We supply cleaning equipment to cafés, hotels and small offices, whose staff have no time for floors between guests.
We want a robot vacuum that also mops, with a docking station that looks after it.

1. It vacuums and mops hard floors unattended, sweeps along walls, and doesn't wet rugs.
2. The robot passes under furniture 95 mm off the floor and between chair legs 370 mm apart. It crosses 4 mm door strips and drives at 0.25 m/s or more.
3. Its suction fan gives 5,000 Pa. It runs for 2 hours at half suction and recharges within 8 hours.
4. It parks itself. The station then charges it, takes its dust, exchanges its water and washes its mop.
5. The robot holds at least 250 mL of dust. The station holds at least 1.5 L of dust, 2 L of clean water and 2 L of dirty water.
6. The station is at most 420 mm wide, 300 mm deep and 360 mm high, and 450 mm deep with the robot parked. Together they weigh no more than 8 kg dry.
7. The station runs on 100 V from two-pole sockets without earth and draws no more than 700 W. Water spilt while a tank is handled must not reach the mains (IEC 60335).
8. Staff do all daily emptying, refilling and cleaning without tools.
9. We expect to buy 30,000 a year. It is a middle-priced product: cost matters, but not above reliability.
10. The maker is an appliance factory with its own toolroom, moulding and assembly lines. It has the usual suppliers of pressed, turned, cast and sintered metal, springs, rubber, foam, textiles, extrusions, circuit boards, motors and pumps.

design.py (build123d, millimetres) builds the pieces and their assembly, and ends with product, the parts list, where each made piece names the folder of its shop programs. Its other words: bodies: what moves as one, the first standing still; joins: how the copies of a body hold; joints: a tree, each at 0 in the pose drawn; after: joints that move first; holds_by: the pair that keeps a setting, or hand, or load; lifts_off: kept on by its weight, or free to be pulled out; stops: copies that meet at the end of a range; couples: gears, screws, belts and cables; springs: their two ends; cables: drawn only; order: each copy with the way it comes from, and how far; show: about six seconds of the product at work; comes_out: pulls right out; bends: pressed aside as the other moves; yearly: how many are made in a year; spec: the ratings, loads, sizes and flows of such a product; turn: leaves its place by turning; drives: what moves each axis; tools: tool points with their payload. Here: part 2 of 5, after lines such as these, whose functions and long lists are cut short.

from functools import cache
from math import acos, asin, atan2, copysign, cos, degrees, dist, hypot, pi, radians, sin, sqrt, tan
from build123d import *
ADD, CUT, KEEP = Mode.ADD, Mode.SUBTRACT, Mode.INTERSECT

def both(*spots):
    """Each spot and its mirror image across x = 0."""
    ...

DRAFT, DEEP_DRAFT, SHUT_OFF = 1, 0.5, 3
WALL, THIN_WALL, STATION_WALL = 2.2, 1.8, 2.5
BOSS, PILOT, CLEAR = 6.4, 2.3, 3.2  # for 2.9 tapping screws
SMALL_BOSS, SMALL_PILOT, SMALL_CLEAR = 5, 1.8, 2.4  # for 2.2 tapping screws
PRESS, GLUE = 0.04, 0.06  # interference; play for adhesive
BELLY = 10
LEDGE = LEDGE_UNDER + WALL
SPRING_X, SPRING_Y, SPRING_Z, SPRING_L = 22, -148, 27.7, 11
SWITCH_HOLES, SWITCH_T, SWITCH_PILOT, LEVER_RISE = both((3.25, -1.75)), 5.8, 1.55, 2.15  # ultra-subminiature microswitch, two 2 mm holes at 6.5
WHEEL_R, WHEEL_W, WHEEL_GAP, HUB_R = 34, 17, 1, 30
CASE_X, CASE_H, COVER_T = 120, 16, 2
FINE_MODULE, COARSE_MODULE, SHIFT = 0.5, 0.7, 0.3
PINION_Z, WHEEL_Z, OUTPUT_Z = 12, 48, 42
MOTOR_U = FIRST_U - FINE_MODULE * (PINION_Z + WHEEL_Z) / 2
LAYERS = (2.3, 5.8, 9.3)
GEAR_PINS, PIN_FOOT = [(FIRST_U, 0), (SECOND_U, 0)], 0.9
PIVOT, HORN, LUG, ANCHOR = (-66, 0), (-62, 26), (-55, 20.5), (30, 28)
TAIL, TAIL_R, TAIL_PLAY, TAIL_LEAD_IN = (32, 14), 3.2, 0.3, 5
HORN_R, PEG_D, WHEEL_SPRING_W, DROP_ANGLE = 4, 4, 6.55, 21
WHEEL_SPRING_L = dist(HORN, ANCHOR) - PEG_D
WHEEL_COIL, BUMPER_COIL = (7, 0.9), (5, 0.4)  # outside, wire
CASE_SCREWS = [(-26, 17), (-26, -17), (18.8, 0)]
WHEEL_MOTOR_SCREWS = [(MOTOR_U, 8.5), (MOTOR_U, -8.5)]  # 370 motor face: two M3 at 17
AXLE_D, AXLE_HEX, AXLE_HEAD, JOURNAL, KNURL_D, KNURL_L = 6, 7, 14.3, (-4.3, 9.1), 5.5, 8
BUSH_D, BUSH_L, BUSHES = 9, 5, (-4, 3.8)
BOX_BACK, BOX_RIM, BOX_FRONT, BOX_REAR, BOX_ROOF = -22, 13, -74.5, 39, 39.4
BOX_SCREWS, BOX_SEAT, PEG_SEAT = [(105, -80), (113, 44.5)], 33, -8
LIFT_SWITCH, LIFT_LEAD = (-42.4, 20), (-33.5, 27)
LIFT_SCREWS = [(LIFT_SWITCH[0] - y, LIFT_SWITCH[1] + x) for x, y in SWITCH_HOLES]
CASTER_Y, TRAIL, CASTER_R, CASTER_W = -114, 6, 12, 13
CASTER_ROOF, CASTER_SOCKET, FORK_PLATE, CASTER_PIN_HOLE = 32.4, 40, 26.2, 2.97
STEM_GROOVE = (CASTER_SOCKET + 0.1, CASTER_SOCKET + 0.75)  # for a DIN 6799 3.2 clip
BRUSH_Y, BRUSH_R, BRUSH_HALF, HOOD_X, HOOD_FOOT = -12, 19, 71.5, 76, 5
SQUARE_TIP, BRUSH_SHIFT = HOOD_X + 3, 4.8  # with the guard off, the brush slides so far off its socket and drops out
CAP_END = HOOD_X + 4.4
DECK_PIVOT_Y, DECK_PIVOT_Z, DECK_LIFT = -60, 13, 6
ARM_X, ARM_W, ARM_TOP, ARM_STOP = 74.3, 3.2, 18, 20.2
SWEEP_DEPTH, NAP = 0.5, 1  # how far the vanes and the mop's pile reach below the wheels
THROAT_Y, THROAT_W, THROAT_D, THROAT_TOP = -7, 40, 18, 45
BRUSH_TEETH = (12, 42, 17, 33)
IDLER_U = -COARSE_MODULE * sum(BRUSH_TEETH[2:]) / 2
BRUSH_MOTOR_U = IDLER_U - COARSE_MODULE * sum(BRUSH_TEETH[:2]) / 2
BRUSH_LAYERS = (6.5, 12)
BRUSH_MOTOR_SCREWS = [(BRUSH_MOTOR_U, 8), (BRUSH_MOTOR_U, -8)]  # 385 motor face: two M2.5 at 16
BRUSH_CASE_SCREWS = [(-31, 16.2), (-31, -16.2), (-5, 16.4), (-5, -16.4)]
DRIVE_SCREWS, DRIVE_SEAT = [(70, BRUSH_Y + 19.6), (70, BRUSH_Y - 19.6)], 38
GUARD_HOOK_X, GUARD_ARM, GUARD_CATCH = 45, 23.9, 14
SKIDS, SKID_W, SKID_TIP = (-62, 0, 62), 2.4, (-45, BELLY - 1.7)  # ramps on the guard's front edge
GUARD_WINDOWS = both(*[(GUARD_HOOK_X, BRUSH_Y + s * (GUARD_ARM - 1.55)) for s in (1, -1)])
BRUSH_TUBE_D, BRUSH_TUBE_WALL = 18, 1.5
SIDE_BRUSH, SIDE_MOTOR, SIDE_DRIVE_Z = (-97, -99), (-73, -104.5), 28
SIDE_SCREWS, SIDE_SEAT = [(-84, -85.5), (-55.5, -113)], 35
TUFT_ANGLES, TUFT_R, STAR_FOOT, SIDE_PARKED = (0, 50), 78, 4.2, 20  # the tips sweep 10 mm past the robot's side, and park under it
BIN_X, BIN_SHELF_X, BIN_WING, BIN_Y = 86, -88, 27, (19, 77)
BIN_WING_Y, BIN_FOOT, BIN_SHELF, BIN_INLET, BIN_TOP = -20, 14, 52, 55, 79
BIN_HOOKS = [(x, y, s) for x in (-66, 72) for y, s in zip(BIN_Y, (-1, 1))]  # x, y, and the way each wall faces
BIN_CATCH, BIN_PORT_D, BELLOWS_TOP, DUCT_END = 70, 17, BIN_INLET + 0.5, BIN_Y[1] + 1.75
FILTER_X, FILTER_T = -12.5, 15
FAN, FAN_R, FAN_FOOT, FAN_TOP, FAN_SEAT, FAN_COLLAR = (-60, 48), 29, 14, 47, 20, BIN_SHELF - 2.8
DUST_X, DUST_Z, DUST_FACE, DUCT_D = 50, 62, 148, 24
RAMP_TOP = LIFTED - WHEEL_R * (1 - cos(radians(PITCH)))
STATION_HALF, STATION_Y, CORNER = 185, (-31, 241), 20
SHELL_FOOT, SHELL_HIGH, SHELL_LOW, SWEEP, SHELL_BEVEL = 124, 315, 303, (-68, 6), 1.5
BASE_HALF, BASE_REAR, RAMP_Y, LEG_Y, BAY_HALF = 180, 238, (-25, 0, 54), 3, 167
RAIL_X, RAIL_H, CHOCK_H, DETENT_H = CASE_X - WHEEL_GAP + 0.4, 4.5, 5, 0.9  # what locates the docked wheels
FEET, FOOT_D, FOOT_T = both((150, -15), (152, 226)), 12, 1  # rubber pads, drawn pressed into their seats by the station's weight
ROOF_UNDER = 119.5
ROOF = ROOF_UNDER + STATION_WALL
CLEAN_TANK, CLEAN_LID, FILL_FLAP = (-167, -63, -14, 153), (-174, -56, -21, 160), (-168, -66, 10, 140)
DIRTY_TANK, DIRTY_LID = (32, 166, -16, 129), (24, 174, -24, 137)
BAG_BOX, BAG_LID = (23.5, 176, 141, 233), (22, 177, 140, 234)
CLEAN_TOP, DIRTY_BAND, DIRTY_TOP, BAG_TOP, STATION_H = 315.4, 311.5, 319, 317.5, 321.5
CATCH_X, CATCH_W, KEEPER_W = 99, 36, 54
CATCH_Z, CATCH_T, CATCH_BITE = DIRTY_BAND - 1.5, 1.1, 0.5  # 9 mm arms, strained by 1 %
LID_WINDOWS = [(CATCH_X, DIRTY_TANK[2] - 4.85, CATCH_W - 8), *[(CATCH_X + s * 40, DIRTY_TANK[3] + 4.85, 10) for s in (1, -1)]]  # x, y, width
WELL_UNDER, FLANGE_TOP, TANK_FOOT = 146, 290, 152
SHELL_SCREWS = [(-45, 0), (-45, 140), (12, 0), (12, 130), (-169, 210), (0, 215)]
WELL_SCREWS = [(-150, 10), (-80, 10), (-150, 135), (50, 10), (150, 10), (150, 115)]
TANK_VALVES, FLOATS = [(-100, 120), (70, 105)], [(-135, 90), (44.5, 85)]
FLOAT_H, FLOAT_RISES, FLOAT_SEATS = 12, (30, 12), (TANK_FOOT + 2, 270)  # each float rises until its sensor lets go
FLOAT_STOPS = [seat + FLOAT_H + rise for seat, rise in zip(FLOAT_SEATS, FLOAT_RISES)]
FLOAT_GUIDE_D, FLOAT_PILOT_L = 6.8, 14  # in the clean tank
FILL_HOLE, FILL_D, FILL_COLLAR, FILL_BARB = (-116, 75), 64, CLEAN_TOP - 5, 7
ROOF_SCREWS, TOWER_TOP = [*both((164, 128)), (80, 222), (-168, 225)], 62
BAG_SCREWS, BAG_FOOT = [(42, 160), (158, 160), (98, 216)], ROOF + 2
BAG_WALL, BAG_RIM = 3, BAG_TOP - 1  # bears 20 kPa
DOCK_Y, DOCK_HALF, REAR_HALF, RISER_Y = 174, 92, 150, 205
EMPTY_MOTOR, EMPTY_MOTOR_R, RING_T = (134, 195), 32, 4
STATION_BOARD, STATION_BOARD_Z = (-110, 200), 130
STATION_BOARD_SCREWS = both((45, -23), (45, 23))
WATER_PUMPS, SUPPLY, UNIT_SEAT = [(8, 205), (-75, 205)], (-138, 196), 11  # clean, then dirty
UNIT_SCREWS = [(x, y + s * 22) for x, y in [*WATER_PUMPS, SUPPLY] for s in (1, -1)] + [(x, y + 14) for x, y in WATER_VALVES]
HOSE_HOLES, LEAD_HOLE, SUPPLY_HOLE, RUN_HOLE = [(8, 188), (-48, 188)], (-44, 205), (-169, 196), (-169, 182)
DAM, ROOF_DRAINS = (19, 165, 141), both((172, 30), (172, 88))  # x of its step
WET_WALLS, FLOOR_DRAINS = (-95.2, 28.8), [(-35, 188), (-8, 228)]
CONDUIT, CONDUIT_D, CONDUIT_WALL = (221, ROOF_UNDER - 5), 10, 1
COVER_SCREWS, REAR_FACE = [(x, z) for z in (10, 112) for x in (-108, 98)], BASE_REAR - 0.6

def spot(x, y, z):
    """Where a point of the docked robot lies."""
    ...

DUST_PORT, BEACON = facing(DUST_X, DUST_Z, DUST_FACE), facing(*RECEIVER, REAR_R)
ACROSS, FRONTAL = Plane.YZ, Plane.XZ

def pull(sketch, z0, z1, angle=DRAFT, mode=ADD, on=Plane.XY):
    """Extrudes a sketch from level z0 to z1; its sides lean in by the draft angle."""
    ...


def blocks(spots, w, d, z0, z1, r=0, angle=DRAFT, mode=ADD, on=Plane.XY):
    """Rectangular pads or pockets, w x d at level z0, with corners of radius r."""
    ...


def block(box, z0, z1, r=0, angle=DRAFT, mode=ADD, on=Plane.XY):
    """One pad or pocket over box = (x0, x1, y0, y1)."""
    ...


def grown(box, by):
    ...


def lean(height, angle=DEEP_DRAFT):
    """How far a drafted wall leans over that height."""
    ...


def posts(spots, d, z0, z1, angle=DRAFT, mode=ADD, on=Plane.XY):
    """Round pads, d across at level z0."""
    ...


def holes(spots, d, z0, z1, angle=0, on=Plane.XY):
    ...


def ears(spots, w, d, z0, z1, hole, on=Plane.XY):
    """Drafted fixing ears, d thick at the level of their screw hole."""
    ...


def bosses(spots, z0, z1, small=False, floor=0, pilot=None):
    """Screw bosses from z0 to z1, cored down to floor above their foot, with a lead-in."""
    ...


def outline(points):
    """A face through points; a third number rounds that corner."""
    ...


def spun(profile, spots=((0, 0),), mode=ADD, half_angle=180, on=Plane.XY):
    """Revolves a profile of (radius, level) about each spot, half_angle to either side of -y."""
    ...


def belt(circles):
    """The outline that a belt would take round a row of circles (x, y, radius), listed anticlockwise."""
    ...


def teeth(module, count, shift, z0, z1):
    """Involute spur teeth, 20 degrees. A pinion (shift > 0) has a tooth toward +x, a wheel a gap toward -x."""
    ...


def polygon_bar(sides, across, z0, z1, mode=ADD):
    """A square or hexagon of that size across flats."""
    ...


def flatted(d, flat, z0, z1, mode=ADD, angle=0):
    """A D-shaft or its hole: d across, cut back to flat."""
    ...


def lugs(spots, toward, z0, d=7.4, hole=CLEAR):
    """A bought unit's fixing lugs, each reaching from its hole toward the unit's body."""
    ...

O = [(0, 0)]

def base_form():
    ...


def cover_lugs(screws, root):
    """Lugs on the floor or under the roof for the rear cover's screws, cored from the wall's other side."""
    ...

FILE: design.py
def make_base():
    """The black foot: a ramp, two legs that funnel the robot in, and behind the bay the rooms of supply, pumps and emptying motor."""
    t, (toe, crest, heel) = STATION_WALL, RAMP_Y
    ramp_z = lambda y: 1.2 + (RAMP_TOP - 1.2) * min((y - toe) / (crest - toe), 1)
    axle, track, tyre_at = spot(0, 0, WHEEL_R)[1], CASE_X - WHEEL_GAP - WHEEL_W / 2, lambda h: sqrt(h * (2 * WHEEL_R - h))
    with BuildPart() as part:
        add(base_form())
        block((-BASE_HALF + t, BASE_HALF - t, -60, BASE_REAR - t), ROOF_UNDER, t, 2, DEEP_DRAFT, CUT)
        for s in (1, -1):
            pull(outline([(s * (BASE_HALF + 1), LEG_Y - 3.6), (s * (BASE_HALF + 1), LEG_Y + 0.8), (s * (BAY_HALF + 1.4), LEG_Y + 6), (s * BAY_HALF, LEG_Y + 2.4)]), t, ROOF_UNDER, DEEP_DRAFT)
            pull(outline([(s * x, y) for x, y in ((162.4, 100), (BASE_HALF - 1, 100), (BASE_HALF - 1, 103.8), (164, 103.8), (DOCK_HALF + 2.8, DOCK_Y + 1.2), (DOCK_HALF + 0.2, DOCK_Y - 1.4))]), t, ROOF_UNDER, DEEP_DRAFT)
        pull(outline([(toe - 30, 0.2), (toe, ramp_z(toe)), (LEG_Y - 4, 12, 22), (LEG_Y - 1.8, ROOF_UNDER + 1), (toe - 30, ROOF_UNDER + 1)]), -200, 200, 0, CUT, ACROSS)
        pull(outline([(toe, 0), (heel + 0.1, 0), (heel, RAMP_TOP), (crest, RAMP_TOP), (toe, ramp_z(toe))]), -BASE_HALF + 2, BASE_HALF - 2, 0, on=ACROSS)
        for row, y in enumerate(range(toe + 5, crest + 12, 5)):  # grip studs
            posts(both(*[(x + 3 * (row % 2), y) for x in range(136, 164, 6)]), 2.6, ramp_z(y) - 0.5, ramp_z(y) + 0.6, 15)
        add(base_form(), mode=KEEP)
        # On the tyres' tracks: grip ribs, flared rails that centre the robot, chocks that square it, and a rib that keeps it against them
        for y in range(toe + 5, crest - 5, 5):
            blocks(both((track, y)), WHEEL_W, 2, ramp_z(y) - 0.5, ramp_z(y) + 0.6, 0, 15)
        for s in (1, -1):
            rail = [(RAIL_X + 5, toe + 3), (RAIL_X, crest - 8), (RAIL_X, axle + 22), (RAIL_X + t, axle + 22), (RAIL_X + t, crest - 7.5), (RAIL_X + 5 + t, toe + 3.5)]
            pull(outline([(s * x, y) for x, y in rail]), 1, RAMP_TOP + RAIL_H)
        blocks(both((track + 3.5, axle + tyre_at(CHOCK_H) + 1.5)), 12, 3, RAMP_TOP - 1, RAMP_TOP + CHOCK_H)
        blocks(both((track, axle - tyre_at(DETENT_H) - 0.7)), WHEEL_W, 2.8, RAMP_TOP - 1.6, RAMP_TOP + DETENT_H, 0, 15)
        # Behind and under the bay
        blocks([(x, (heel - t - 6) / 2) for x in range(-154, 155, 44)], 42, heel - t + 6, 0, RAMP_TOP - 3, 3, mode=CUT)
        block((-REAR_HALF - 1.2, REAR_HALF + 1.2, BASE_REAR - 6, BASE_REAR + 2), ROOF_UNDER, t + 3, 0, DEEP_DRAFT, CUT)
        blocks([(0, DOCK_Y - 1), (0, DOCK_Y + t + 1)], 2 * DOCK_HALF - 6, 1.6, t, t + 3, 0, 0)
        for x, front in zip(WET_WALLS, (DOCK_Y - 2.6, DOCK_Y + t + 0.2)):  # shut the pumps, valves and hoses off from the mains
            block((x - 1.8, x + 1.8, front, REAR_FACE - WALL), t, ROOF_UNDER, 0, DEEP_DRAFT)
        y, z = CONDUIT
        pull(belt([(y, z, (CONDUIT_D + GLUE) / 2), (y, z + 10, CONDUIT_D / 2 + 0.2)]), WET_WALLS[0] - 3, WET_WALLS[1] + 3, 0, CUT, ACROSS)
        holes(FLOOR_DRAINS, 6, 0, t)
        cover_lugs(COVER_SCREWS[:2], t)
        posts(ROOF_SCREWS, 13.6, t, TOWER_TOP)
        holes(ROOF_SCREWS, 9.4, 0, TOWER_TOP - WALL, DRAFT)
        holes(ROOF_SCREWS, CLEAR, TOWER_TOP - WALL, TOWER_TOP)
        bosses(UNIT_SCREWS, t, UNIT_SEAT)
        holes(FEET, FOOT_D + 0.6, 0, FOOT_T - 0.2)
        posts([EMPTY_MOTOR], 2 * EMPTY_MOTOR_R + 9, t, t + 6)
        holes([EMPTY_MOTOR], 2 * EMPTY_MOTOR_R + 5.2, t + 6, t, DRAFT)
    return part.part


def dam(ends, z0, z1):
    """A rib that keeps spilt water to the front, away from the board and the mains."""
    (x0, x1), (step, left, right), h = ends, DAM, 0.8
    pull(outline([(x0, left - h), (step - h, left - h), (step - h, right - h), (x1, right - h), (x1, right + h), (step + h, right + h), (step + h, left + h), (x0, left + h)]), z0, z1)


def make_bay_roof():
    """The black plate between base and shell; only its edge shows. Spills stay ahead of its dam, and drain into the bay beside the robot."""
    t = STATION_WALL
    rim = grown((-STATION_HALF, STATION_HALF, *STATION_Y), -t - 0.3)
    with BuildPart() as part:
        block(rim, SHELL_FOOT, ROOF_UNDER, CORNER - t - 0.3, 20)
        block(rim, SHELL_FOOT, SHELL_FOOT + 6, CORNER - t - 0.3)
        block(grown(rim, -2), SHELL_FOOT + 6, ROOF, CORNER - t - 2.3, 8, CUT)
        # Posts, wells, ribs, grooves and ports
        blocks([(0, y) for y in (-8, 45, 70)], 2 * BAY_HALF, 1.8, ROOF, ROOF + 6)
        dam((rim[0] + 1, rim[1] - 1), ROOF, SHELL_FOOT + 5.5)
        holes(ROOF_DRAINS, 6, ROOF_UNDER, ROOF)
        posts(WELL_SCREWS, 11, ROOF, WELL_UNDER - 8)
        holes(WELL_SCREWS, 6.8, ROOF_UNDER, WELL_UNDER - 10.5, DRAFT)
        bosses(WELL_SCREWS, WELL_UNDER - 8, WELL_UNDER, floor=-0.4)
        posts(ROOF_SCREWS, 12, ROOF_UNDER, TOWER_TOP + 8)
        holes(ROOF_SCREWS, 8, ROOF, TOWER_TOP + 10.5, DRAFT)
        bosses(ROOF_SCREWS, TOWER_TOP + 8, TOWER_TOP, floor=-0.4)
        posts(BAG_SCREWS, BOSS, ROOF_UNDER, ROOF_UNDER - 4)
        bosses(BAG_SCREWS, ROOF, BAG_FOOT, floor=-5)
        bosses([(STATION_BOARD[0] + x, STATION_BOARD[1] + y) for x, y in STATION_BOARD_SCREWS], ROOF, STATION_BOARD_Z, floor=-0.6)
        blocks([(0, DOCK_Y - 1)], 2 * DOCK_HALF - 6, 1.6, ROOF_UNDER, ROOF_UNDER - 3, 0, 0)
        blocks([(x, DOCK_Y + t + 1) for x in (-70, -20, 78)], 20, 1.6, ROOF_UNDER, ROOF_UNDER - 3, 0, 0)
        cover_lugs(COVER_SCREWS[2:], ROOF_UNDER)
        posts([EMPTY_MOTOR], 2 * EMPTY_MOTOR_R + 9, ROOF_UNDER, ROOF_UNDER - 6)
        holes([EMPTY_MOTOR], 2 * EMPTY_MOTOR_R + 5.2, ROOF_UNDER - 6, ROOF_UNDER, DRAFT)
        holes([EMPTY_MOTOR], 38, ROOF_UNDER, ROOF)
        holes([(DUST_PORT[0], RISER_Y)], DUCT_D + 0.2, ROOF_UNDER, ROOF)
        for spots, d in (([*HOSE_HOLES, LEAD_HOLE], 14), ([SUPPLY_HOLE, RUN_HOLE, *SHELL_SCREWS], 9)):  # collared holes for hoses, leads, and the driver of the shell's screws
            posts(spots, d + 3, ROOF, ROOF + 5)
            holes(spots, d, ROOF_UNDER, ROOF + 5, DEEP_DRAFT)
    return part.part


def make_conduit():
    """Takes the emptying motor's mains and run leads across the pumps' room."""
    return tube(CONDUIT_D, CONDUIT_WALL, WET_WALLS[0] - 6, WET_WALLS[1] + 6)


def cup(box, top, foot, r, wall):
    """An open vessel, widest at its rim."""
    block(box, top, foot, r, DEEP_DRAFT)
    block(grown(box, -wall), top, foot + wall, r - wall, DEEP_DRAFT, CUT)


def tank_floor(box, k):
    """Feet, the valve's seat and the float's guide in station tank k."""
    (x0, x1, y0, y1), valve, guide, floor = grown(box, -24), TANK_VALVES[k : k + 1], FLOATS[k : k + 1], TANK_FOOT + 2
    blocks([(x0, (y0 + y1) / 2), (x1, (y0 + y1) / 2)], 1.6, y1 - y0, TANK_FOOT, WELL_UNDER + STATION_WALL)
    posts(valve, 20, TANK_FOOT, WELL_UNDER + STATION_WALL + 0.3, DRAFT)
    holes(valve, 16 + GLUE, WELL_UNDER, floor)
    if FLOAT_SEATS[k] > floor:
        x, y = guide[0]
        with BuildPart(mode=Mode.PRIVATE) as ledge:
            block((box[0] - 8, x + 9, y - 9, y + 9), floor, FLOAT_SEATS[k], 6, DEEP_DRAFT)
            block(box, DIRTY_BAND, TANK_FOOT, 9, DEEP_DRAFT, KEEP)
        add(ledge.part)
        block((box[0] + 3.4, x + 7.2, y - 7.2, y + 7.2), TANK_FOOT, FLOAT_SEATS[k] - 2, 4, DEEP_DRAFT, CUT)
        bosses(guide, FLOAT_SEATS[k], FLOAT_STOPS[k])
    else:  # a tall guide, cored from both ends
        posts(guide, FLOAT_GUIDE_D, floor, FLOAT_STOPS[k], DEEP_DRAFT)
        holes(guide, PILOT, FLOAT_STOPS[k], FLOAT_STOPS[k] - FLOAT_PILOT_L)
        holes(guide, PILOT + 0.6, FLOAT_STOPS[k], FLOAT_STOPS[k] - 0.3, 45)
        holes(guide, FLOAT_GUIDE_D - 3, TANK_FOOT, FLOAT_STOPS[k] - FLOAT_PILOT_L - 2, DEEP_DRAFT)


def make_clean_tank():
    with BuildPart() as part:
        cup(CLEAN_TANK, CLEAN_TOP + 2, TANK_FOOT, 10, 2)
        tank_floor(CLEAN_TANK, 0)
    return part.part


def cap(box, foot, under, top, r):
    """A flat lid with a skirt and a softened edge."""
    with BuildPart() as lid:
        block(box, foot, top, r)
        fillet(lid.edges().group_by(Axis.Z)[-1], 0.8)
        block(grown(box, -2), foot, under, r - 2, mode=CUT)
    add(lid.part)


def lip(box, z0, z1, r, wall=1.5):
    """A plain rim that enters a vessel's mouth."""
    block(box, z0, z1, r, 0)
    block(grown(box, -wall), z0, z1, r - wall, 0, CUT)


def make_clean_lid():
    under = CLEAN_TOP + 2
    with BuildPart() as part:
        cap(CLEAN_LID, CLEAN_TOP, under, under + STATION_WALL, 14)
        lip(grown(CLEAN_TANK, -2.1), under, under - 3, 7.9)
        # Filling hole with its collar, and a nail slot under the cap's rear edge
        posts([FILL_HOLE], FILL_D + 3.6, under, FILL_COLLAR)
        holes([FILL_HOLE], FILL_D, under + STATION_WALL, FILL_COLLAR, -0.7)
        blocks([(FILL_HOLE[0], FILL_FLAP[3])], 30, 16, under + STATION_WALL, under + 1.3, 3, 0, CUT)
    return part.part


def make_fill_flap():
    """A flat cover; two fingers snap under the filling hole's collar, and their sloping barbs let go at a pull of 15 N."""
    (x, y), r, seat = FILL_HOLE, FILL_D / 2 - 0.3, CLEAN_TOP + 2 + STATION_WALL
    barb = [(r - 0.6, 0.6), (r + 0.95, -0.6), (r + 0.95, -1), (r - 0.3, -3), (r - 0.6, -3)]
    with BuildPart() as part:
        block(FILL_FLAP, seat, STATION_H + 0.5, 10, 0)
        for s in (1, -1):  # centring arcs, fingers, and a relief over each barb for the mould's slide
            spun([(r - 1.2, seat), (r + 0.1, seat), (r, seat - 3), (r - 1.1, seat - 3)], half_angle=60, on=Plane((x, y, 0), x_dir=(s, 0, 0)))
            blocks([(x + s * (r - 0.7), y)], 1.4, FILL_BARB + 1, seat, FILL_COLLAR - 3, 0, DEEP_DRAFT)
            pull(outline([(x + s * out, FILL_COLLAR + z) for out, z in barb]), -y - FILL_BARB / 2, -y + FILL_BARB / 2, 0, on=FRONTAL)
            pull(outline([(x + s * r, seat), (x + s * (r + 22), seat), (x + s * (r + 22), seat + 0.4)]), -y - FILL_BARB / 2, -y + FILL_BARB / 2, 0, CUT, FRONTAL)
    return part.part


def make_dirty_tank():
    band = grown(DIRTY_TANK, 4)
    with BuildPart() as part:
        block(band, DIRTY_TOP, DIRTY_BAND, 13)
        block(DIRTY_TANK, DIRTY_BAND, TANK_FOOT, 9, DEEP_DRAFT)
        for (x, _, w), y in zip(LID_WINDOWS, (band[2] + 2.5, band[3] - 2.5, band[3] - 2.5)):  # lugs for the lid's barbs
            blocks([(x, y)], w, 4.7, DIRTY_BAND, CATCH_Z)
        block(grown(band, -2), DIRTY_TOP, DIRTY_BAND + 2, 11, mode=CUT)
        block(grown(DIRTY_TANK, -2), DIRTY_BAND + 2, TANK_FOOT + 2, 7, DEEP_DRAFT, CUT)
        tank_floor(DIRTY_TANK, 1)
    return part.part


@cache
def lid_windows():
    """The mould reaches each barb through a window in the lid."""
    with BuildPart() as windows:
        for x, y, w in LID_WINDOWS:
            blocks([(x, y)], w, 3.8, STATION_H, CATCH_Z - 0.1, 0, DEEP_DRAFT)
    return windows.part


def make_dirty_lid():
    """Its catch in front and two hooks behind, each freed from the skirt by slits, snap under the tank's lugs; a lip lifts the catch."""
    foot, (x0, x1) = CATCH_Z - 2.6, (CATCH_X - CATCH_W / 2, CATCH_X + CATCH_W / 2)
    with BuildPart() as part:
        cap(DIRTY_LID, DIRTY_BAND + 5, DIRTY_TOP, STATION_H, 16)
        lip(grown(DIRTY_TANK, 1.8), DIRTY_TOP, DIRTY_TOP - 3, 10.8, 1.2)
        for (x, y, w), s in zip(LID_WINDOWS, (-1, 1, 1)):
            lug, arm, wide = y - s * 1, y + s * (1.8 + CATCH_T / 2), CATCH_W if s < 0 else w + 2
            blocks([(x, arm)], wide + 2, 4, DIRTY_BAND + 5, DIRTY_TOP, 0, 0, CUT)
            blocks([(x, arm)], wide, CATCH_T + 0.25, DIRTY_TOP, foot, 0, DEEP_DRAFT)
            barb = [(arm, CATCH_Z - 0.1), (lug - s * CATCH_BITE, CATCH_Z - 0.1), (lug - s * CATCH_BITE, CATCH_Z - 0.6), (lug + s * 0.7, foot), (arm, foot)]
            pull(outline(barb), x - w / 2 + 0.5, x + w / 2 - 0.5, 0, on=ACROSS)
        add(lid_windows(), mode=CUT)
        front = DIRTY_LID[2]
        pull(outline([(front + 0.7, foot), (front - 1.5, foot), (front - 1.5, foot + 1.4), (front - 0.05, foot + 1.4), (front + 0.05, DIRTY_TOP), (front + 0.7, DIRTY_TOP)]), x0 + 3, x1 - 3, 0, on=ACROSS)
    return part.part


def make_keeper():
    """The grey grip round the dirty tank's catch, welded to the tank's front."""
    x0, x1, face = CATCH_X - KEEPER_W / 2, CATCH_X + KEEPER_W / 2, 5.9 - DIRTY_TANK[2]
    gap = CATCH_W / 2 + 0.5
    with BuildPart() as part:
        pull(outline([(x0, 294, 2), (x1, 294, 2), (x1, DIRTY_BAND + 4.6), (CATCH_X + gap, DIRTY_BAND + 4.6), (CATCH_X + gap, CATCH_Z - 3.6, 1), (CATCH_X - gap, CATCH_Z - 3.6, 1), (CATCH_X - gap, DIRTY_BAND + 4.6), (x0, DIRTY_BAND + 4.6)]), face, face - 1.9, 0, on=FRONTAL)
        blocks([(x, 300.5) for x in (x0 + 1, CATCH_X, x1 - 1)], 1.6, 11, face - 1.9, face - 5.98, on=FRONTAL)
    return part.part


def make_bag_lid():
    x0, x1, y0, y1 = BAG_LID
    with BuildPart() as part:
        block(BAG_LID, BAG_TOP, STATION_H - 1, 11, 0)
        lip(grown(BAG_BOX, -BAG_WALL - 0.3), BAG_TOP, BAG_TOP - 3, 10 - BAG_WALL - 0.3)
        blocks([(x0 + 9.5 + 4 * k, (y0 + y1) / 2) for k in range(35)], 2, y1 - y0 - 10, STATION_H - 1, STATION_H, 0, 15)
    return part.part


# ================================================================ Robot: wheel modules
def gear_case_plan():
    return belt([(MOTOR_U, 0, 14.2), (0, 0, 17.8)])


def ear_plan(body, screws):
    """A cover's outline with an ear at each screw."""
    with BuildSketch() as plan:
        add(body)
        with Locations(*screws):
            Circle(SMALL_BOSS / 2 + 0.2)
    return plan.sketch


def cover_pilots(spots):
    """Pilot holes for a gear cover's screws, with the bosses cored out from the back."""
    holes(spots, SMALL_PILOT, CASE_H, CASE_H - 6)
    holes(spots, 2.8, 0, CASE_H - 7.6, DRAFT)


@cache
def make_left_gear_case():
    """Gearbox and suspension arm in one: pivot hub in front, spring horn and switch peg above, the tail that stops it behind."""
    with BuildPart() as part:
        pull(gear_case_plan(), 0, CASE_H)
        pull(belt([(*PIVOT, 4.5), (MOTOR_U - 2, 6, 7), (*LUG, 2.8), (*HORN, HORN_R)]), 0, 3, 0)
        pull(belt([(4, 0, 11), (*TAIL, TAIL_R)]), 0, 3, 0)
        posts([PIVOT], 9, 0, 10)
        posts([HORN], 2 * HORN_R - 0.4, 0, -8)
        holes([HORN], PEG_D - PRESS, 0, -8)
        holes([HORN], PEG_D + 0.1, 0, 3)
        posts([LUG], PEG_D, 0, -17, DEEP_DRAFT)
        posts(CASE_SCREWS, SMALL_BOSS + 0.5, 0, CASE_H)
        pull(belt([(MOTOR_U, 0, 12.4), (0, 0, 16)]), CASE_H, THIN_WALL, mode=CUT)
        cover_pilots(CASE_SCREWS)
        posts(O, BUSH_D + 3.4, 0, BUSHES[0])
        posts(O, BUSH_D + 3.4, THIN_WALL, BUSHES[1] + BUSH_L)
        holes(O, BUSH_D - 1.6, BUSHES[0], CASE_H)
        for z in BUSHES:
            holes(O, BUSH_D, z, z + BUSH_L)
        posts(GEAR_PINS[:1], 4.4, THIN_WALL, LAYERS[0] - 0.15)
        posts(GEAR_PINS[1:], 4.4, THIN_WALL, LAYERS[1] - 0.1)
        holes(GEAR_PINS, 2 - PRESS / 2, PIN_FOOT, CASE_H)
        holes([(MOTOR_U, 0)], 6.6, 0, THIN_WALL)
        holes(WHEEL_MOTOR_SCREWS, CLEAR, 0, THIN_WALL)
        holes([PIVOT], 4.1, 0, THIN_WALL)
        holes([PIVOT], 4.1, THIN_WALL, 10, -DRAFT)
    return part.part


def make_right_gear_case():
    return mirror(make_left_gear_case(), Plane.XZ)


def make_gear_cover():
    top = CASE_H + COVER_T
    with BuildPart() as part:
        pull(ear_plan(gear_case_plan(), CASE_SCREWS), CASE_H, top, 0)
        posts(GEAR_PINS[:1], 4.6, CASE_H, LAYERS[2])
        posts([(MOTOR_U, 0)], 3, CASE_H, LAYERS[1] + 0.4)  # keeps the pinion on its shaft
        holes(GEAR_PINS, 2 - PRESS / 2, top - PIN_FOOT, LAYERS[1])
        holes(CASE_SCREWS, SMALL_CLEAR, CASE_H, top)
    return part.part


def make_motor_pinion():
    with BuildPart() as part:
        teeth(FINE_MODULE, PINION_Z, SHIFT, LAYERS[0], LAYERS[1] - 0.2)
        flatted(2 - PRESS, 1.5, LAYERS[0], LAYERS[1], CUT)
    return part.part


def cluster_gear(wheel, pinion, z0, z1, z2, pin):
    """A wheel from z0 to z1 with its web thinned, and a pinion on it up to z2."""
    teeth(*wheel, -SHIFT, z0, z1)
    inner, outer = pinion[0] * (pinion[1] / 2 + 1.3) + 0.4, wheel[0] * (wheel[1] / 2 - 1.55) - 1.5
    spun([(inner, z1), (inner + 0.3, z1 - 1), (outer - 0.3, z1 - 1), (outer, z1)], mode=CUT)
    teeth(*pinion, SHIFT, z1, z2)
    holes(O, pin + 0.1, z0, z2)


def make_first_gear():
    with BuildPart() as part:
        cluster_gear((FINE_MODULE, WHEEL_Z), (FINE_MODULE, PINION_Z), LAYERS[0], LAYERS[0] + 3, LAYERS[2] - 0.2, 2)
    return part.part


def make_second_gear():
    with BuildPart() as part:
        cluster_gear((FINE_MODULE, WHEEL_Z), (COARSE_MODULE, PINION_Z), LAYERS[1], LAYERS[1] + 3, CASE_H - 0.2, 2)
    return part.part


def make_output_gear():
    z0, z1 = LAYERS[2], CASE_H - 0.5
    with BuildPart() as part:
        teeth(COARSE_MODULE, OUTPUT_Z, -SHIFT, z0, z1)
        spun([(0, z1), (0, AXLE_HEAD), (6, AXLE_HEAD), (6.2, z0 + 2.4), (11.2, z0 + 2.4), (11.4, z1)], mode=CUT)
        posts(O, 12, z0, JOURNAL[1])
        polygon_bar(6, AXLE_HEX - PRESS, JOURNAL[1], z1, CUT)
    return part.part


def axle_profile(seat):
    """The axle's half section, with that radius where the output gear sits."""
    (z0, z1), r, tip, top = JOURNAL, (AXLE_D - 0.05) / 2, JOURNAL[0] - KNURL_L, CASE_H - 0.5
    return [(0, tip), (KNURL_D / 2 - 0.4, tip), (KNURL_D / 2, tip + 0.6), (KNURL_D / 2, z0), (r, z0), (r, z1), (seat, z1), (seat, AXLE_HEAD), (4.8, AXLE_HEAD), (4.8, top), (0, top)]


def make_axle():
    """Its head and the wheel on its knurled end shut the output gear and both bushes in."""
    with BuildPart() as part:
        spun(axle_profile(AXLE_HEX / 2 - 0.2))
        polygon_bar(6, AXLE_HEX, JOURNAL[1], AXLE_HEAD)
    return part.part


def make_bush():
    with BuildPart() as part:
        r0, r1 = AXLE_D / 2, BUSH_D / 2 + PRESS
        spun([(r0, 0), (r1 - 0.5, 0), (r1 - 0.2, 0.3), (r1, 0.3), (r1, BUSH_L - 0.3), (r1 - 0.2, BUSH_L - 0.3), (r1 - 0.5, BUSH_L), (r0, BUSH_L)])
    return part.part


def hub_rim():
    """The wheel's rim as a solid drum; the tyre is moulded onto it."""
    z0, z1 = -WHEEL_GAP - WHEEL_W, -WHEEL_GAP
    with BuildPart() as drum:
        spun([(0, z0), (HUB_R + 1, z0), (HUB_R + 1, z0 + 2), (HUB_R, z0 + 2), (HUB_R - 0.3, z1), (0, z1)])
    return drum.part


def make_wheel_hub():
    z0, z1 = -WHEEL_GAP - WHEEL_W, -WHEEL_GAP
    with BuildPart() as part:
        add(hub_rim())
        holes(O, 2 * HUB_R - 4.2, z1, z0 + 2, DRAFT)
        posts(O, 11, z0 + 2, JOURNAL[0])
        with BuildSketch() as spokes:
            with PolarLocations(16.3, 6):
                Rectangle(24.4, 1.5)
        pull(spokes.sketch, z0 + 2, z0 + 10)
        holes(O, KNURL_D - 2 * PRESS, JOURNAL[0], JOURNAL[0] - KNURL_L)
        holes(O, 4.2, JOURNAL[0] - KNURL_L, z0 + 2, DRAFT)
    return part.part


def make_tyre():
    """Staggered tread blocks, twenty to a side."""
    z0, z1 = -WHEEL_GAP - WHEEL_W, -WHEEL_GAP
    middle = (z0 + z1) / 2
    with BuildPart() as part:
        spun([(HUB_R - 1, z0), (WHEEL_R - 0.3, z0, 1), (WHEEL_R, middle), (WHEEL_R - 0.3, z1, 1), (HUB_R - 1, z1)])
        add(hub_rim(), mode=CUT)
        for side, start in ((z0, 4.5), (z1, 13.5)):
            with BuildSketch() as grooves:
                with PolarLocations(WHEEL_R, 20, start):
                    Rectangle(3.6, 3.4)
            pull(grooves.sketch, side, middle, 2, CUT)
    return part.part


def box_ears():
    """Where the wheel box's screws pass, in its own frame: (x, z)."""
    return [(y, x - CASE_X) for x, y in BOX_SCREWS]


def tail_guide():
    """A step in the wheel box's rear wall. The arm's tail comes up its ramp and bears on it, which keeps the wheel off the box's back."""
    (u, v), top = TAIL, TAIL[1] + TAIL_R + 1
    with BuildPart(mode=Mode.PRIVATE) as guide:
        pull(outline([(BOX_REAR - 1, 0), (BOX_REAR - 1, top), (u - 0.6, top)]), BOX_BACK + 2, -TAIL_PLAY, DEEP_DRAFT)
        pull(outline([(0, -TAIL_LEAD_IN), (v, -TAIL_PLAY), (v, 0), (0, 0)]), u - 1, BOX_REAR, 0, CUT, ACROSS)
    return guide.part


@cache
def guide_relief():
    """Cores that step out from behind."""
    u, v = TAIL
    with BuildPart() as relief:
        pull(outline([(BOX_REAR + 4, 6), (BOX_REAR - 1.2, 6), (u + 1.8, v + TAIL_R), (BOX_REAR + 4, v + TAIL_R)]), BOX_BACK, 1 - TAIL_LEAD_IN, SHUT_OFF)
    return relief.part

@cache
def make_left_wheel_box():
    """Covers the wheel, and holds the arm's pivot, its two stops and its guide, the spring and the lift switch."""
    foot, seat, back = LEDGE - WHEEL_R, BOX_SEAT - WHEEL_R, BOX_BACK + 2
    reach = lean(-back)
    a = radians(DROP_ANGLE)
    dropped = PIVOT[0] + (HORN[0] - PIVOT[0]) * cos(a) + HORN[1] * sin(a)
    with BuildPart() as part:
        block((BOX_FRONT, BOX_REAR, foot, BOX_ROOF), BOX_BACK, BOX_RIM, 0, DEEP_DRAFT)
        block((BOX_FRONT + 2, BOX_REAR - 2, foot - 5, BOX_ROOF - 2), BOX_RIM, back, 0, DEEP_DRAFT, CUT)
        block((MOTOR_U - 13.8, MOTOR_U + 13.5, foot - 5, 13), back, BOX_BACK, 5, DRAFT, CUT)
        posts([PIVOT], 8.8, BOX_BACK, -0.2)
        block((BOX_FRONT + 1, PIVOT[0] - 2, -1, 1), back, -0.2, 0, DEEP_DRAFT)
        posts([ANCHOR], 8.8, back, 3)
        block((ANCHOR[0] + 2, BOX_REAR - 1, ANCHOR[1] - 1, ANCHOR[1] + 1), back, 3, 0, DEEP_DRAFT)
        holes([ANCHOR], PEG_D + 0.6, 3, 2.7, 45)
        holes([PIVOT, ANCHOR], PEG_D - PRESS, 3, PEG_SEAT)
        holes([PIVOT, ANCHOR], 5, BOX_BACK, PEG_SEAT, DRAFT)
        block((TAIL[0] - 1.6, BOX_REAR - 1, TAIL[1] + TAIL_R - reach, TAIL[1] + TAIL_R + 2.6), back, 5, 0, DEEP_DRAFT)  # top stop
        block((dropped + HORN_R - 0.1 - reach, dropped + HORN_R + 2.4, HORN[1] - 2.3, BOX_ROOF - 1), back, 3, 0, DEEP_DRAFT)
        add(tail_guide())
        add(guide_relief(), mode=CUT)
        posts(LIFT_SCREWS, SMALL_BOSS, BOX_BACK, BOX_BACK - 6)
        holes(LIFT_SCREWS, SWITCH_PILOT + 0.05, back, BOX_BACK - 5, DEEP_DRAFT)
        holes([LIFT_LEAD], 4, back, BOX_BACK)
        for x, z in box_ears():
            ears([(x - copysign(1.2, x), seat + WALL / 2)], 10.6, WALL, BOX_BACK, z + 3.3, z)
        holes(box_ears(), CLEAR, -seat + 1, -seat - WALL - 1, on=FRONTAL)
    return part.part


def make_right_wheel_box():
    return mirror(make_left_wheel_box(), Plane.XZ)


def make_pivot_pin():
    with BuildPart() as part:
        spun([(0, -10), (1.6, -10), (2, -9.4), (2, 10.2), (2.8, 10.2), (2.8, 11.7, 0.4), (0, 11.7)])
    return part.part


def coil(outer, wire, length):
    """A fitted spring's envelope, without its turns and hooks"""
    with BuildPart() as part:
        spun([(outer / 2 - wire, 0), (outer / 2, 0), (outer / 2, length), (outer / 2 - wire, length)])
    return part.part


def make_wheel_spring():
    return coil(*WHEEL_COIL, WHEEL_SPRING_L)


def make_bumper_spring():
    return coil(*BUMPER_COIL, SPRING_L)


def can_motor(d, length, nose, shaft, screws, thread):
    """A brushed can motor behind its mounting face at z = 0."""
    with BuildPart() as part:
        spun([(0, -length), (d / 2, -length, 1), (d / 2, 0, 1), (nose / 2, 0), (nose / 2, 1.6), (0, 1.6)])
        holes(O, shaft + 0.05, -length, 2)
        holes([(0, y) for _, y in screws], thread, 0, -4)
    return part.part


def make_wheel_motor():
    return can_motor(24.4, 31, 6.4, 2, WHEEL_MOTOR_SCREWS, 3)


def make_wheel_rotor():
    """The shaft, with the encoder's magnet disc on its tail."""
    with BuildPart() as part:
        posts(O, 2, -35, LAYERS[0], 0)
        flatted(2, 1.5, LAYERS[0], LAYERS[1])
        posts(O, 14, -35, -32.5, 0)
    return part.part


# ================================================================ Robot: caster
def make_caster_fork():
    """Origin on the swivel axis at floor level."""
    inner = CASTER_W / 2 + 0.3
    with BuildPart() as part:
        posts(O, 38, FORK_PLATE, FORK_PLATE + 2.4, 0)
        posts(O, 8.6, FORK_PLATE + 2.4, CASTER_ROOF)
        blocks(both((inner + 1.5, -TRAIL + 1.5)), 3.2, 16, FORK_PLATE, CASTER_R - 4.5, 1.2, DEEP_DRAFT)
        holes(O, 4 - PRESS, FORK_PLATE, CASTER_ROOF)
        holes([(-TRAIL, CASTER_R)], CASTER_PIN_HOLE, -12, 12, on=ACROSS)
    return part.part


def make_caster_wheel():
    h, r = CASTER_W / 2, CASTER_R
    side = [(1.6, h), (3.4, h), (3.6, 1), (r - 2.6, 1), (r - 2.4, h - 0.4), (r - 0.4, h - 0.4, 1)]
    with BuildPart() as part:
        spun([*side, (r, 1.5), (r, -1.5), *[(x, -z, *rest) for x, z, *rest in reversed(side)]])
    return part.part


def make_caster_pin():
    with BuildPart() as part:
        spun([(0, -10), (1.2, -10), (1.5, -9.5), (1.5, 10.1), (2.4, 10.1), (2.4, 11.1, 0.4), (0, 11.1)])
    return part.part


def make_caster_stem():
    z0, z1 = STEM_GROOVE
    with BuildPart() as part:
        spun([(0, FORK_PLATE - 1.5), (3.5, FORK_PLATE - 1.5, 0.4), (3.5, FORK_PLATE), (2, FORK_PLATE), (2, z0), (1.6, z0), (1.6, z1), (2, z1), (2, z1 + 1.4), (1.7, z1 + 1.8), (0, z1 + 1.8)])
    return part.part


# ================================================================ Robot: brush deck
def hood_section(half, foot):
    """The hood's section about the brush: drafted sides and a round top."""
    with BuildSketch() as section:
        with BuildLine():
            side = lambda s: [(BRUSH_Y + s * (w + half), z) for w, z in foot]
            Polyline(*reversed(side(-1)), *side(1))
            ThreePointArc(side(1)[-1], (BRUSH_Y, BRUSH_R + half), side(-1)[-1])
        make_face()
    return section.sketch


def make_brush_housing():
    """A hood with a throat on top, and two arms that trail from stubs in the chassis."""
    waist, half = DECK_PIVOT_Z, 22
    arms = both((ARM_X, (DECK_PIVOT_Y + BRUSH_Y - half) / 2 - 1))
    catches = both((GUARD_HOOK_X, BRUSH_Y + half), (GUARD_HOOK_X, BRUSH_Y - half))
    with BuildPart() as part:
        pull(hood_section(half, [(0, HOOD_FOOT), (0.2, waist), (0, BRUSH_R + 1)]), -HOOD_X, HOOD_X, 0, on=ACROSS)
        blocks(both((HOOD_X + 4, BRUSH_Y)), 8 + 2 * lean(37), 60, waist + 37, waist, 0, DEEP_DRAFT, CUT)
        blocks(both((HOOD_X + 4, BRUSH_Y)), 8 + 2 * lean(9), 60, waist - 9, waist, 0, DEEP_DRAFT, CUT)
        blocks([(0, THROAT_Y)], THROAT_W + 4, THROAT_D + 4, 34, THROAT_TOP, 5)
        bosses(DRIVE_SCREWS, waist, DRIVE_SEAT, floor=16.7)
        for end in (GUARD_CATCH, HOOD_FOOT):
            blocks(catches, 12, 2.2, waist, end, 0, DEEP_DRAFT)
        for end, angle in ((ARM_TOP, DRAFT), (BELLY, 0)):
            blocks(arms, ARM_W, BRUSH_Y - half - DECK_PIVOT_Y + 4, waist, end, 0, angle)
        pull(outline([(DECK_PIVOT_Y + 2, BELLY - 0.2), (DECK_PIVOT_Y - 4, BELLY + 1.2), (DECK_PIVOT_Y - 4, BELLY - 1)]), -HOOD_X - 1, HOOD_X + 1, 0, CUT, ACROSS)  # the heels clear the cover
        for s in (1, -1):
            posts([(DECK_PIVOT_Y, waist)], 5, s * ARM_X, s * (HOOD_X + 4), 0, on=ACROSS)
        with BuildPart(mode=Mode.PRIVATE) as room:
            pull(hood_section(half - THIN_WALL, [(0.3, HOOD_FOOT), (0, BRUSH_R + 1)]), -HOOD_X, HOOD_X, 0, on=ACROSS)
            blocks([(0, BRUSH_Y)], 2 * (HOOD_X - 1.9), 60, HOOD_FOOT, THROAT_TOP, 0, DEEP_DRAFT, KEEP)
        add(room.part, mode=CUT)
        blocks([(0, THROAT_Y)], THROAT_W + 0.4, THROAT_D + 0.4, 30, THROAT_TOP, 3.2, DEEP_DRAFT, CUT)
        pull(belt([(BRUSH_Y, 0, 10.4), (BRUSH_Y, BRUSH_R, 10.1)]), -HOOD_X - 1, HOOD_X + 1, 0, CUT, ACROSS)
    return part.part


@cache
def guard_windows():
    """The mould reaches each barb through a window in the frame."""
    with BuildPart() as windows:
        blocks(GUARD_WINDOWS, 9.6, 2, HOOD_FOOT - 2, GUARD_CATCH + 0.6, 0, DEEP_DRAFT)
    return windows.part


@cache
def skid_blanks():
    """The guard's ramps before their slope is cut, drafted both ways from the parting."""
    spots = [(x, (SKID_TIP[0] + BRUSH_Y - GUARD_ARM) / 2) for x in SKIDS]
    with BuildPart() as blanks:
        for end in (SKID_TIP[1], HOOD_FOOT - 2):
            blocks(spots, SKID_W, BRUSH_Y - GUARD_ARM - SKID_TIP[0] + 2, HOOD_FOOT, end)
    return blanks.part


def make_brush_guard():
    """A frame under the hood, on four hooks. Its saddle and its end stop keep the brush in; three ramps lift the deck over sills."""
    foot, arm, (tip_y, tip_z) = HOOD_FOOT - 2, GUARD_ARM, SKID_TIP
    with BuildPart() as skids:
        add(skid_blanks())
        pull(outline([(BRUSH_Y - arm - 0.8, foot), (tip_y, tip_z - 0.4), (tip_y, tip_z), (BRUSH_Y, tip_z - 3), (BRUSH_Y, foot)]), -HOOD_X, HOOD_X, 0, KEEP, ACROSS)
    with BuildPart() as part:
        block((-CAP_END - 2.6, HOOD_X - 0.5, BRUSH_Y - arm - 1.8, BRUSH_Y + arm + 1.8), foot, HOOD_FOOT, 3, 0)
        chamfer(part.edges().group_by(Axis.Z)[0], 1)
        add(skids.part)
        blocks([(0, BRUSH_Y)], 2 * BRUSH_HALF - 1, 29, foot, HOOD_FOOT, 2, 0, CUT)
        blocks([(-HOOD_X + 0.9, BRUSH_Y)], 1.8, 12, HOOD_FOOT, BRUSH_R - 10.1)
        blocks([(-CAP_END - 1.1, BRUSH_Y)], 2, 14, HOOD_FOOT, BRUSH_R, 0, DEEP_DRAFT)
        blocks(both((HOOD_X - 2.9, BRUSH_Y + 17.5), (HOOD_X - 2.9, BRUSH_Y - 17.5)), 1.6, 4, HOOD_FOOT, HOOD_FOOT + 3, 0, 3)  # locate it between the hood's end walls
        blocks(both((GUARD_HOOK_X, BRUSH_Y + arm), (GUARD_HOOK_X, BRUSH_Y - arm)), 9, 1.4, HOOD_FOOT, GUARD_CATCH + 3.4, 0, DEEP_DRAFT)
        add(guard_windows(), mode=CUT)
        for s in (1, -1):  # the barbs' backs slope, so that a pull of 15 N on each takes the guard off
            barb = outline([(BRUSH_Y + s * (arm - y), GUARD_CATCH + z) for y, z in ((0, -0.3), (1.45, 0.6), (1.45, 1), (0.4, 3.4), (0, 3.4))])
            for x in (GUARD_HOOK_X, -GUARD_HOOK_X):
                pull(barb, x - 4.2, x + 4.2, 0, on=ACROSS)
    return part.part


def brush_case_plan(by=0):
    return belt([(BRUSH_MOTOR_U, 0, 14 + by), (IDLER_U, -0.1, 17.6 + by), (0, 0, 14.4 + by), (IDLER_U, 0.1, 17.6 + by)])


def drive_ears():
    """Where the brush gear case's screws pass, in its own frame: (y, z)."""
    return [(y - BRUSH_Y, x - HOOD_X) for x, y in DRIVE_SCREWS]


def make_brush_gear_case():
    """x runs down from the motor to the brush, z outward from the hood's end wall."""
    seat = BRUSH_R - DRIVE_SEAT
    with BuildPart() as part:
        pull(brush_case_plan(), 0, CASE_H)
        block((seat - 5, seat + 3, -23.4, 23.4), 0, 2, 1, 0)
        posts(BRUSH_CASE_SCREWS, SMALL_BOSS + 0.5, 0, CASE_H)
        pull(brush_case_plan(-THIN_WALL), CASE_H, 2, mode=CUT)
        cover_pilots(BRUSH_CASE_SCREWS)
        posts(O, 23, 2, 6)
        posts(O, 20, 0, -1.6, 0)
        holes(O, 19 + GLUE, 6, 1)  # 6800 bearing
        holes(O, 16.4, 1, -2)
        posts([(IDLER_U, 0)], 6.4, 2, BRUSH_LAYERS[0] - 0.2)
        holes([(IDLER_U, 0)], 3 - PRESS / 2, PIN_FOOT, CASE_H)
        holes([(BRUSH_MOTOR_U, 0)], 10.2, 0, 2)
        holes(BRUSH_MOTOR_SCREWS, 2.7, 0, 2)
        blocks([(seat - WALL / 2, y) for y, _ in drive_ears()], WALL - 2 * lean(drive_ears()[0][1]), 7.6, 0, -10, 0, DEEP_DRAFT)
        holes(drive_ears(), CLEAR, seat + 1, seat - WALL - 1, on=ACROSS)
    return part.part


def make_brush_gear_cover():
    top = CASE_H + COVER_T
    with BuildPart() as part:
        pull(ear_plan(brush_case_plan(), BRUSH_CASE_SCREWS), CASE_H, top, 0)
        holes([(0, 0), (IDLER_U, 0)], 3.1, CASE_H, top - PIN_FOOT)
        holes(BRUSH_CASE_SCREWS, SMALL_CLEAR, CASE_H, top)
    return part.part


def make_brush_pinion():
    with BuildPart() as part:
        teeth(COARSE_MODULE, BRUSH_TEETH[0], SHIFT, BRUSH_LAYERS[1] - 0.4, CASE_H - 0.3)
        flatted(2.3 - PRESS, 1.8, BRUSH_LAYERS[1] - 0.4, CASE_H, CUT)
    return part.part


def make_brush_idler():
    z0, z1, z2 = BRUSH_LAYERS[0], BRUSH_LAYERS[1], CASE_H - 0.3
    with BuildPart() as part:
        teeth(COARSE_MODULE, BRUSH_TEETH[1], -SHIFT, z1, z2)
        teeth(COARSE_MODULE, BRUSH_TEETH[2], SHIFT, z0, z1)
        spun([(3, z2), (3.2, z1 + 2), (11.6, z1 + 2), (11.8, z2)], mode=CUT)
        holes(O, 3.1, z0, z2)
    return part.part


def make_brush_gear():
    """Its hub runs in the ball bearing and has the square socket for the brush."""
    z0, z1 = BRUSH_LAYERS[0], BRUSH_LAYERS[1] - 0.5
    with BuildPart() as part:
        teeth(COARSE_MODULE, BRUSH_TEETH[3], -SHIFT, z0, z1)
        spun([(3.4, z1), (3.6, z0 + 2), (8.4, z0 + 2), (8.6, z1)], mode=CUT)
        posts(O, 12.4, z0, 6)
        posts(O, 10 + PRESS / 2, 6, -1.6, 0)
        polygon_bar(4, 5.2, -1.6, SQUARE_TIP - HOOD_X + 0.2, CUT)
        holes(O, 3 - PRESS, z1, 6.9)
    return part.part


def make_brush_motor():
    return can_motor(27.7, 38, 10, 2.3, BRUSH_MOTOR_SCREWS, 2.5)


def make_brush_rotor():
    with BuildPart() as part:
        posts(O, 2.3, -39, BRUSH_LAYERS[1] - 0.4, 0)
        flatted(2.3, 1.8, BRUSH_LAYERS[1] - 0.4, CASE_H - 0.4)
        posts(O, 5, -39, -38.2, 0)
    return part.part


def tube(d, wall, z0, z1):
    with BuildPart() as part:
        posts(O, d, z0, z1, 0)
        holes(O, d - 2 * wall, z0, z1)
    return part.part


def make_brush_tube():
    return tube(BRUSH_TUBE_D, BRUSH_TUBE_WALL, -BRUSH_HALF + 2.5, BRUSH_HALF - 2.5)


def make_brush_sleeve():
    """Four rubber vanes that run together toward the middle."""
    half, twist, root, tip = BRUSH_HALF - 2.5, 24, BRUSH_TUBE_D / 2 + 0.5, BRUSH_R + SWEEP_DEPTH
    with BuildSketch() as vanes:
        with PolarLocations((root + tip) / 2, 4, 45 - twist / 2):
            Rectangle(tip - root, 1.6)
    with BuildPart() as part:
        add(tube(BRUSH_TUBE_D + 3, 1.5, -half, half))
        for s in (1, -1):
            add([Solid.extrude_linear_with_rotation(vane, (0, 0, 0), (0, 0, s * (half - 1)), s * twist) for vane in vanes.faces()])
    return part.part


def plug(bore, flange, z):
    """A flanged cup that closes a tube's end at level z, from above."""
    spun([(bore / 2 - 1.8, z), (bore / 2 - 1.7, z - 7), (bore / 2 - 0.4, z - 7), ((bore - GLUE) / 2 - lean(6.5, 0.7), z - 6.5), ((bore - GLUE) / 2, z)])
    posts(O, flange, z, z + 1.8, 0)


def make_brush_drive_plug():
    z = BRUSH_HALF - 2.5
    with BuildPart() as part:
        plug(BRUSH_TUBE_D - 2 * BRUSH_TUBE_WALL, BRUSH_TUBE_D + 3, z)
        polygon_bar(4, 5, z + 1.8, SQUARE_TIP)
        chamfer(part.edges().group_by(Axis.Z)[-1], 0.5)
        holes(O, 2.2, z, SQUARE_TIP - 2)
    return part.part


def make_brush_idle_plug():
    z = BRUSH_HALF - 2.5
    with BuildPart() as part:
        plug(BRUSH_TUBE_D - 2 * BRUSH_TUBE_WALL, BRUSH_TUBE_D + 1.6, z)
        posts(O, 6.4, z, z - 4.5)
        posts(O, 5, z + 1.8, HOOD_X - 2)
        holes(O, 3 - PRESS, HOOD_X, HOOD_X - 8.1)
    return part.part


def make_brush_end_cap():
    z, seat = HOOD_X - 2, 5 - PRESS / 2
    with BuildPart() as part:
        spun([(seat, z), (10, z), (10, z + 2.4), (6.8, z + 2.4), (6.7, CAP_END), (0, CAP_END), (0, z + 4.8), (4, z + 4.8), (4, z + 4), (seat, z + 4)])  # 623 bearing
    return part.part


def make_bellows():
    """One fold of silicone between the floating throat and the bin; it is stretched on, and still presses with the deck at its lowest."""
    rings = [(THROAT_TOP - 3, -0.4), (THROAT_TOP + 1, -0.4), (THROAT_TOP + 4.5, 2.2), (BIN_INLET - 2, -0.4), (BELLOWS_TOP, 0.5)]
    with BuildPart() as part:
        for wall, mode in ((1.2, ADD), (0, CUT)):
            sections = []
            for z, out in rings:
                with BuildSketch(Plane.XY.offset(z), mode=Mode.PRIVATE) as ring:
                    with Locations((0, THROAT_Y)):
                        RectangleRounded(THROAT_W + 3.6 + 2 * (out + wall), THROAT_D + 3.6 + 2 * (out + wall), 4.8 + out + wall)
                sections.append(ring.sketch.face())
            loft(sections, ruled=True, mode=mode)
    return part.part


# ================================================================ Robot: side brush
def make_side_drive():
    """A two-lobed gear case with its motor on top, about the output shaft."""
    near = lambda at: (at[0] - SIDE_BRUSH[0], at[1] - SIDE_BRUSH[1])
    with BuildPart() as part:
        posts([(0, 0), near(SIDE_MOTOR)], 29, SIDE_DRIVE_Z, SIDE_DRIVE_Z + 13, 0)
        posts([near(SIDE_MOTOR)], 24.4, SIDE_DRIVE_Z + 13, SIDE_DRIVE_Z + 26, 0)
        lugs([near(at) for at in SIDE_SCREWS], [(0, 0), near(SIDE_MOTOR)], SIDE_SEAT)
        holes(O, 8.1, SIDE_DRIVE_Z, SIDE_DRIVE_Z + 10)
    return part.part


def make_side_shaft():
    with BuildPart() as part:
        posts(O, 8, SIDE_DRIVE_Z - 0.5, SIDE_DRIVE_Z + 9.9, 0)
        polygon_bar(4, 5, SIDE_DRIVE_Z - 0.5, SIDE_DRIVE_Z - 8)
        holes(O, SMALL_PILOT, SIDE_DRIVE_Z - 8, SIDE_DRIVE_Z - 1)
    return part.part


def make_side_brush_hub():
    """Two arms in a V on a hollow stem, with a square socket and a seat for the centre screw."""
    seat = SIDE_DRIVE_Z - 10
    with BuildPart() as part:
        posts(O, 11, STAR_FOOT, SIDE_DRIVE_Z - 2)
        posts(O, 24, STAR_FOOT, STAR_FOOT + 2, 0)
        with BuildSketch() as arms:
            with Locations(*[Rot(0, 0, angle) * Pos(19, 0) for angle in TUFT_ANGLES]):
                RectangleRounded(22, 6, 1)
        pull(arms.sketch, STAR_FOOT, STAR_FOOT + 3, 0)
        with BuildSketch() as grooves:
            with Locations(*[Rot(0, 0, angle) * Pos(25, 0) for angle in TUFT_ANGLES]):
                Rectangle(10, 3.1)
        pull(grooves.sketch, STAR_FOOT, STAR_FOOT + 1.6, 0, CUT)
        holes(O, 6.8, STAR_FOOT, seat, DRAFT)
        holes(O, SMALL_CLEAR, seat, seat + 2)
        polygon_bar(4, 5.1, seat + 2, SIDE_DRIVE_Z, CUT)
    return part.part


def make_tuft():
    z0, z1 = STAR_FOOT + 0.1, STAR_FOOT + 1.6
    with BuildPart() as part:
        pull(outline([(20.5, z0), (31, z0), (TUFT_R, 0), (TUFT_R, 0.8), (31, z1), (20.5, z1)]), -5, 5, 0, on=FRONTAL)
        pull(outline([(20, -1.5), (31, -1.5), (TUFT_R, -4.5), (TUFT_R, 4.5), (31, 1.5), (20, 1.5)]), 0, 8, 0, KEEP)
    return part.part


# ================================================================ Robot: bin, fan and air way
def make_bin():
    """Air enters through the wing's floor, drops its dust, passes the filter and leaves through the shelf's floor."""
    with BuildPart() as part:
        for by, mode in ((0, ADD), (THIN_WALL, CUT)):
            block(grown((-BIN_WING, BIN_X, *BIN_Y), -by), BIN_TOP, BIN_FOOT + by, 5 - by, DEEP_DRAFT, mode)
            block(grown((BIN_SHELF_X, 0, *BIN_Y), -by), BIN_TOP, BIN_SHELF + by, 5 - by, DEEP_DRAFT, mode)
            block(grown((-BIN_WING, BIN_WING, BIN_WING_Y, 40), -by), BIN_TOP, BIN_INLET + by, 5 - by, DEEP_DRAFT, mode)
        guides = [(FILTER_X + s * (FILTER_T / 2 + 1), y) for s in (1, -1) for y in (BIN_Y[0] + 3.2, BIN_Y[1] - 3.2)]
        blocks(guides, 2, 4.4, BIN_FOOT + THIN_WALL, BIN_TOP - 3.2, 0, DEEP_DRAFT)
        block((-BIN_WING, FILTER_X + FILTER_T / 2 + 2, BIN_Y[0] + 0.2, BIN_Y[0] + THIN_WALL + 0.2), BIN_INLET + THIN_WALL, BIN_TOP, 0, DEEP_DRAFT)  # shuts the wing off from the clean side
        blocks([(0, THROAT_Y)], THROAT_W, THROAT_D, BIN_INLET, BIN_INLET + THIN_WALL, 3, 0, CUT)
        holes([FAN], 30, BIN_SHELF, BIN_SHELF + THIN_WALL)
        blocks([(x, y + s * 0.1) for x, y, s in BIN_HOOKS], 8, 1.8, BIN_TOP, BIN_CATCH, 0, DEEP_DRAFT)
        holes([(DUST_X, DUST_Z)], BIN_PORT_D, -BIN_Y[1] - 1, -BIN_Y[1] + 4, on=FRONTAL)
    return part.part


def make_inlet_flap():
    """Glued to the wing's front wall: the incoming air lifts its free edge, and it falls shut over the inlet when the fan stops."""
    seat, half, end = BIN_INLET + THIN_WALL, THROAT_W / 2 + 1.8, THROAT_Y + THROAT_D / 2 + 2
    top, wall = seat + 8, lambda z: BIN_WING_Y + THIN_WALL + lean(BIN_TOP - z)
    with BuildPart() as part:
        pull(outline([(wall(seat), seat), (end, seat), (end, seat + 0.8), (wall(seat) + 1.2, seat + 0.8), (wall(top) + 1.2, top), (wall(top), top)]), -half, half, 0, on=ACROSS)
    return part.part


@cache
def bin_windows():
    """The mould reaches each barb through a window in the lid, outside the tongue that closes the bin."""
    with BuildPart() as windows:
        blocks([(x, y + s * 0.3) for x, y, s in BIN_HOOKS], 7, 2, BIN_TOP + 2, BIN_CATCH - 0.2, 0, DEEP_DRAFT)
    return windows.part
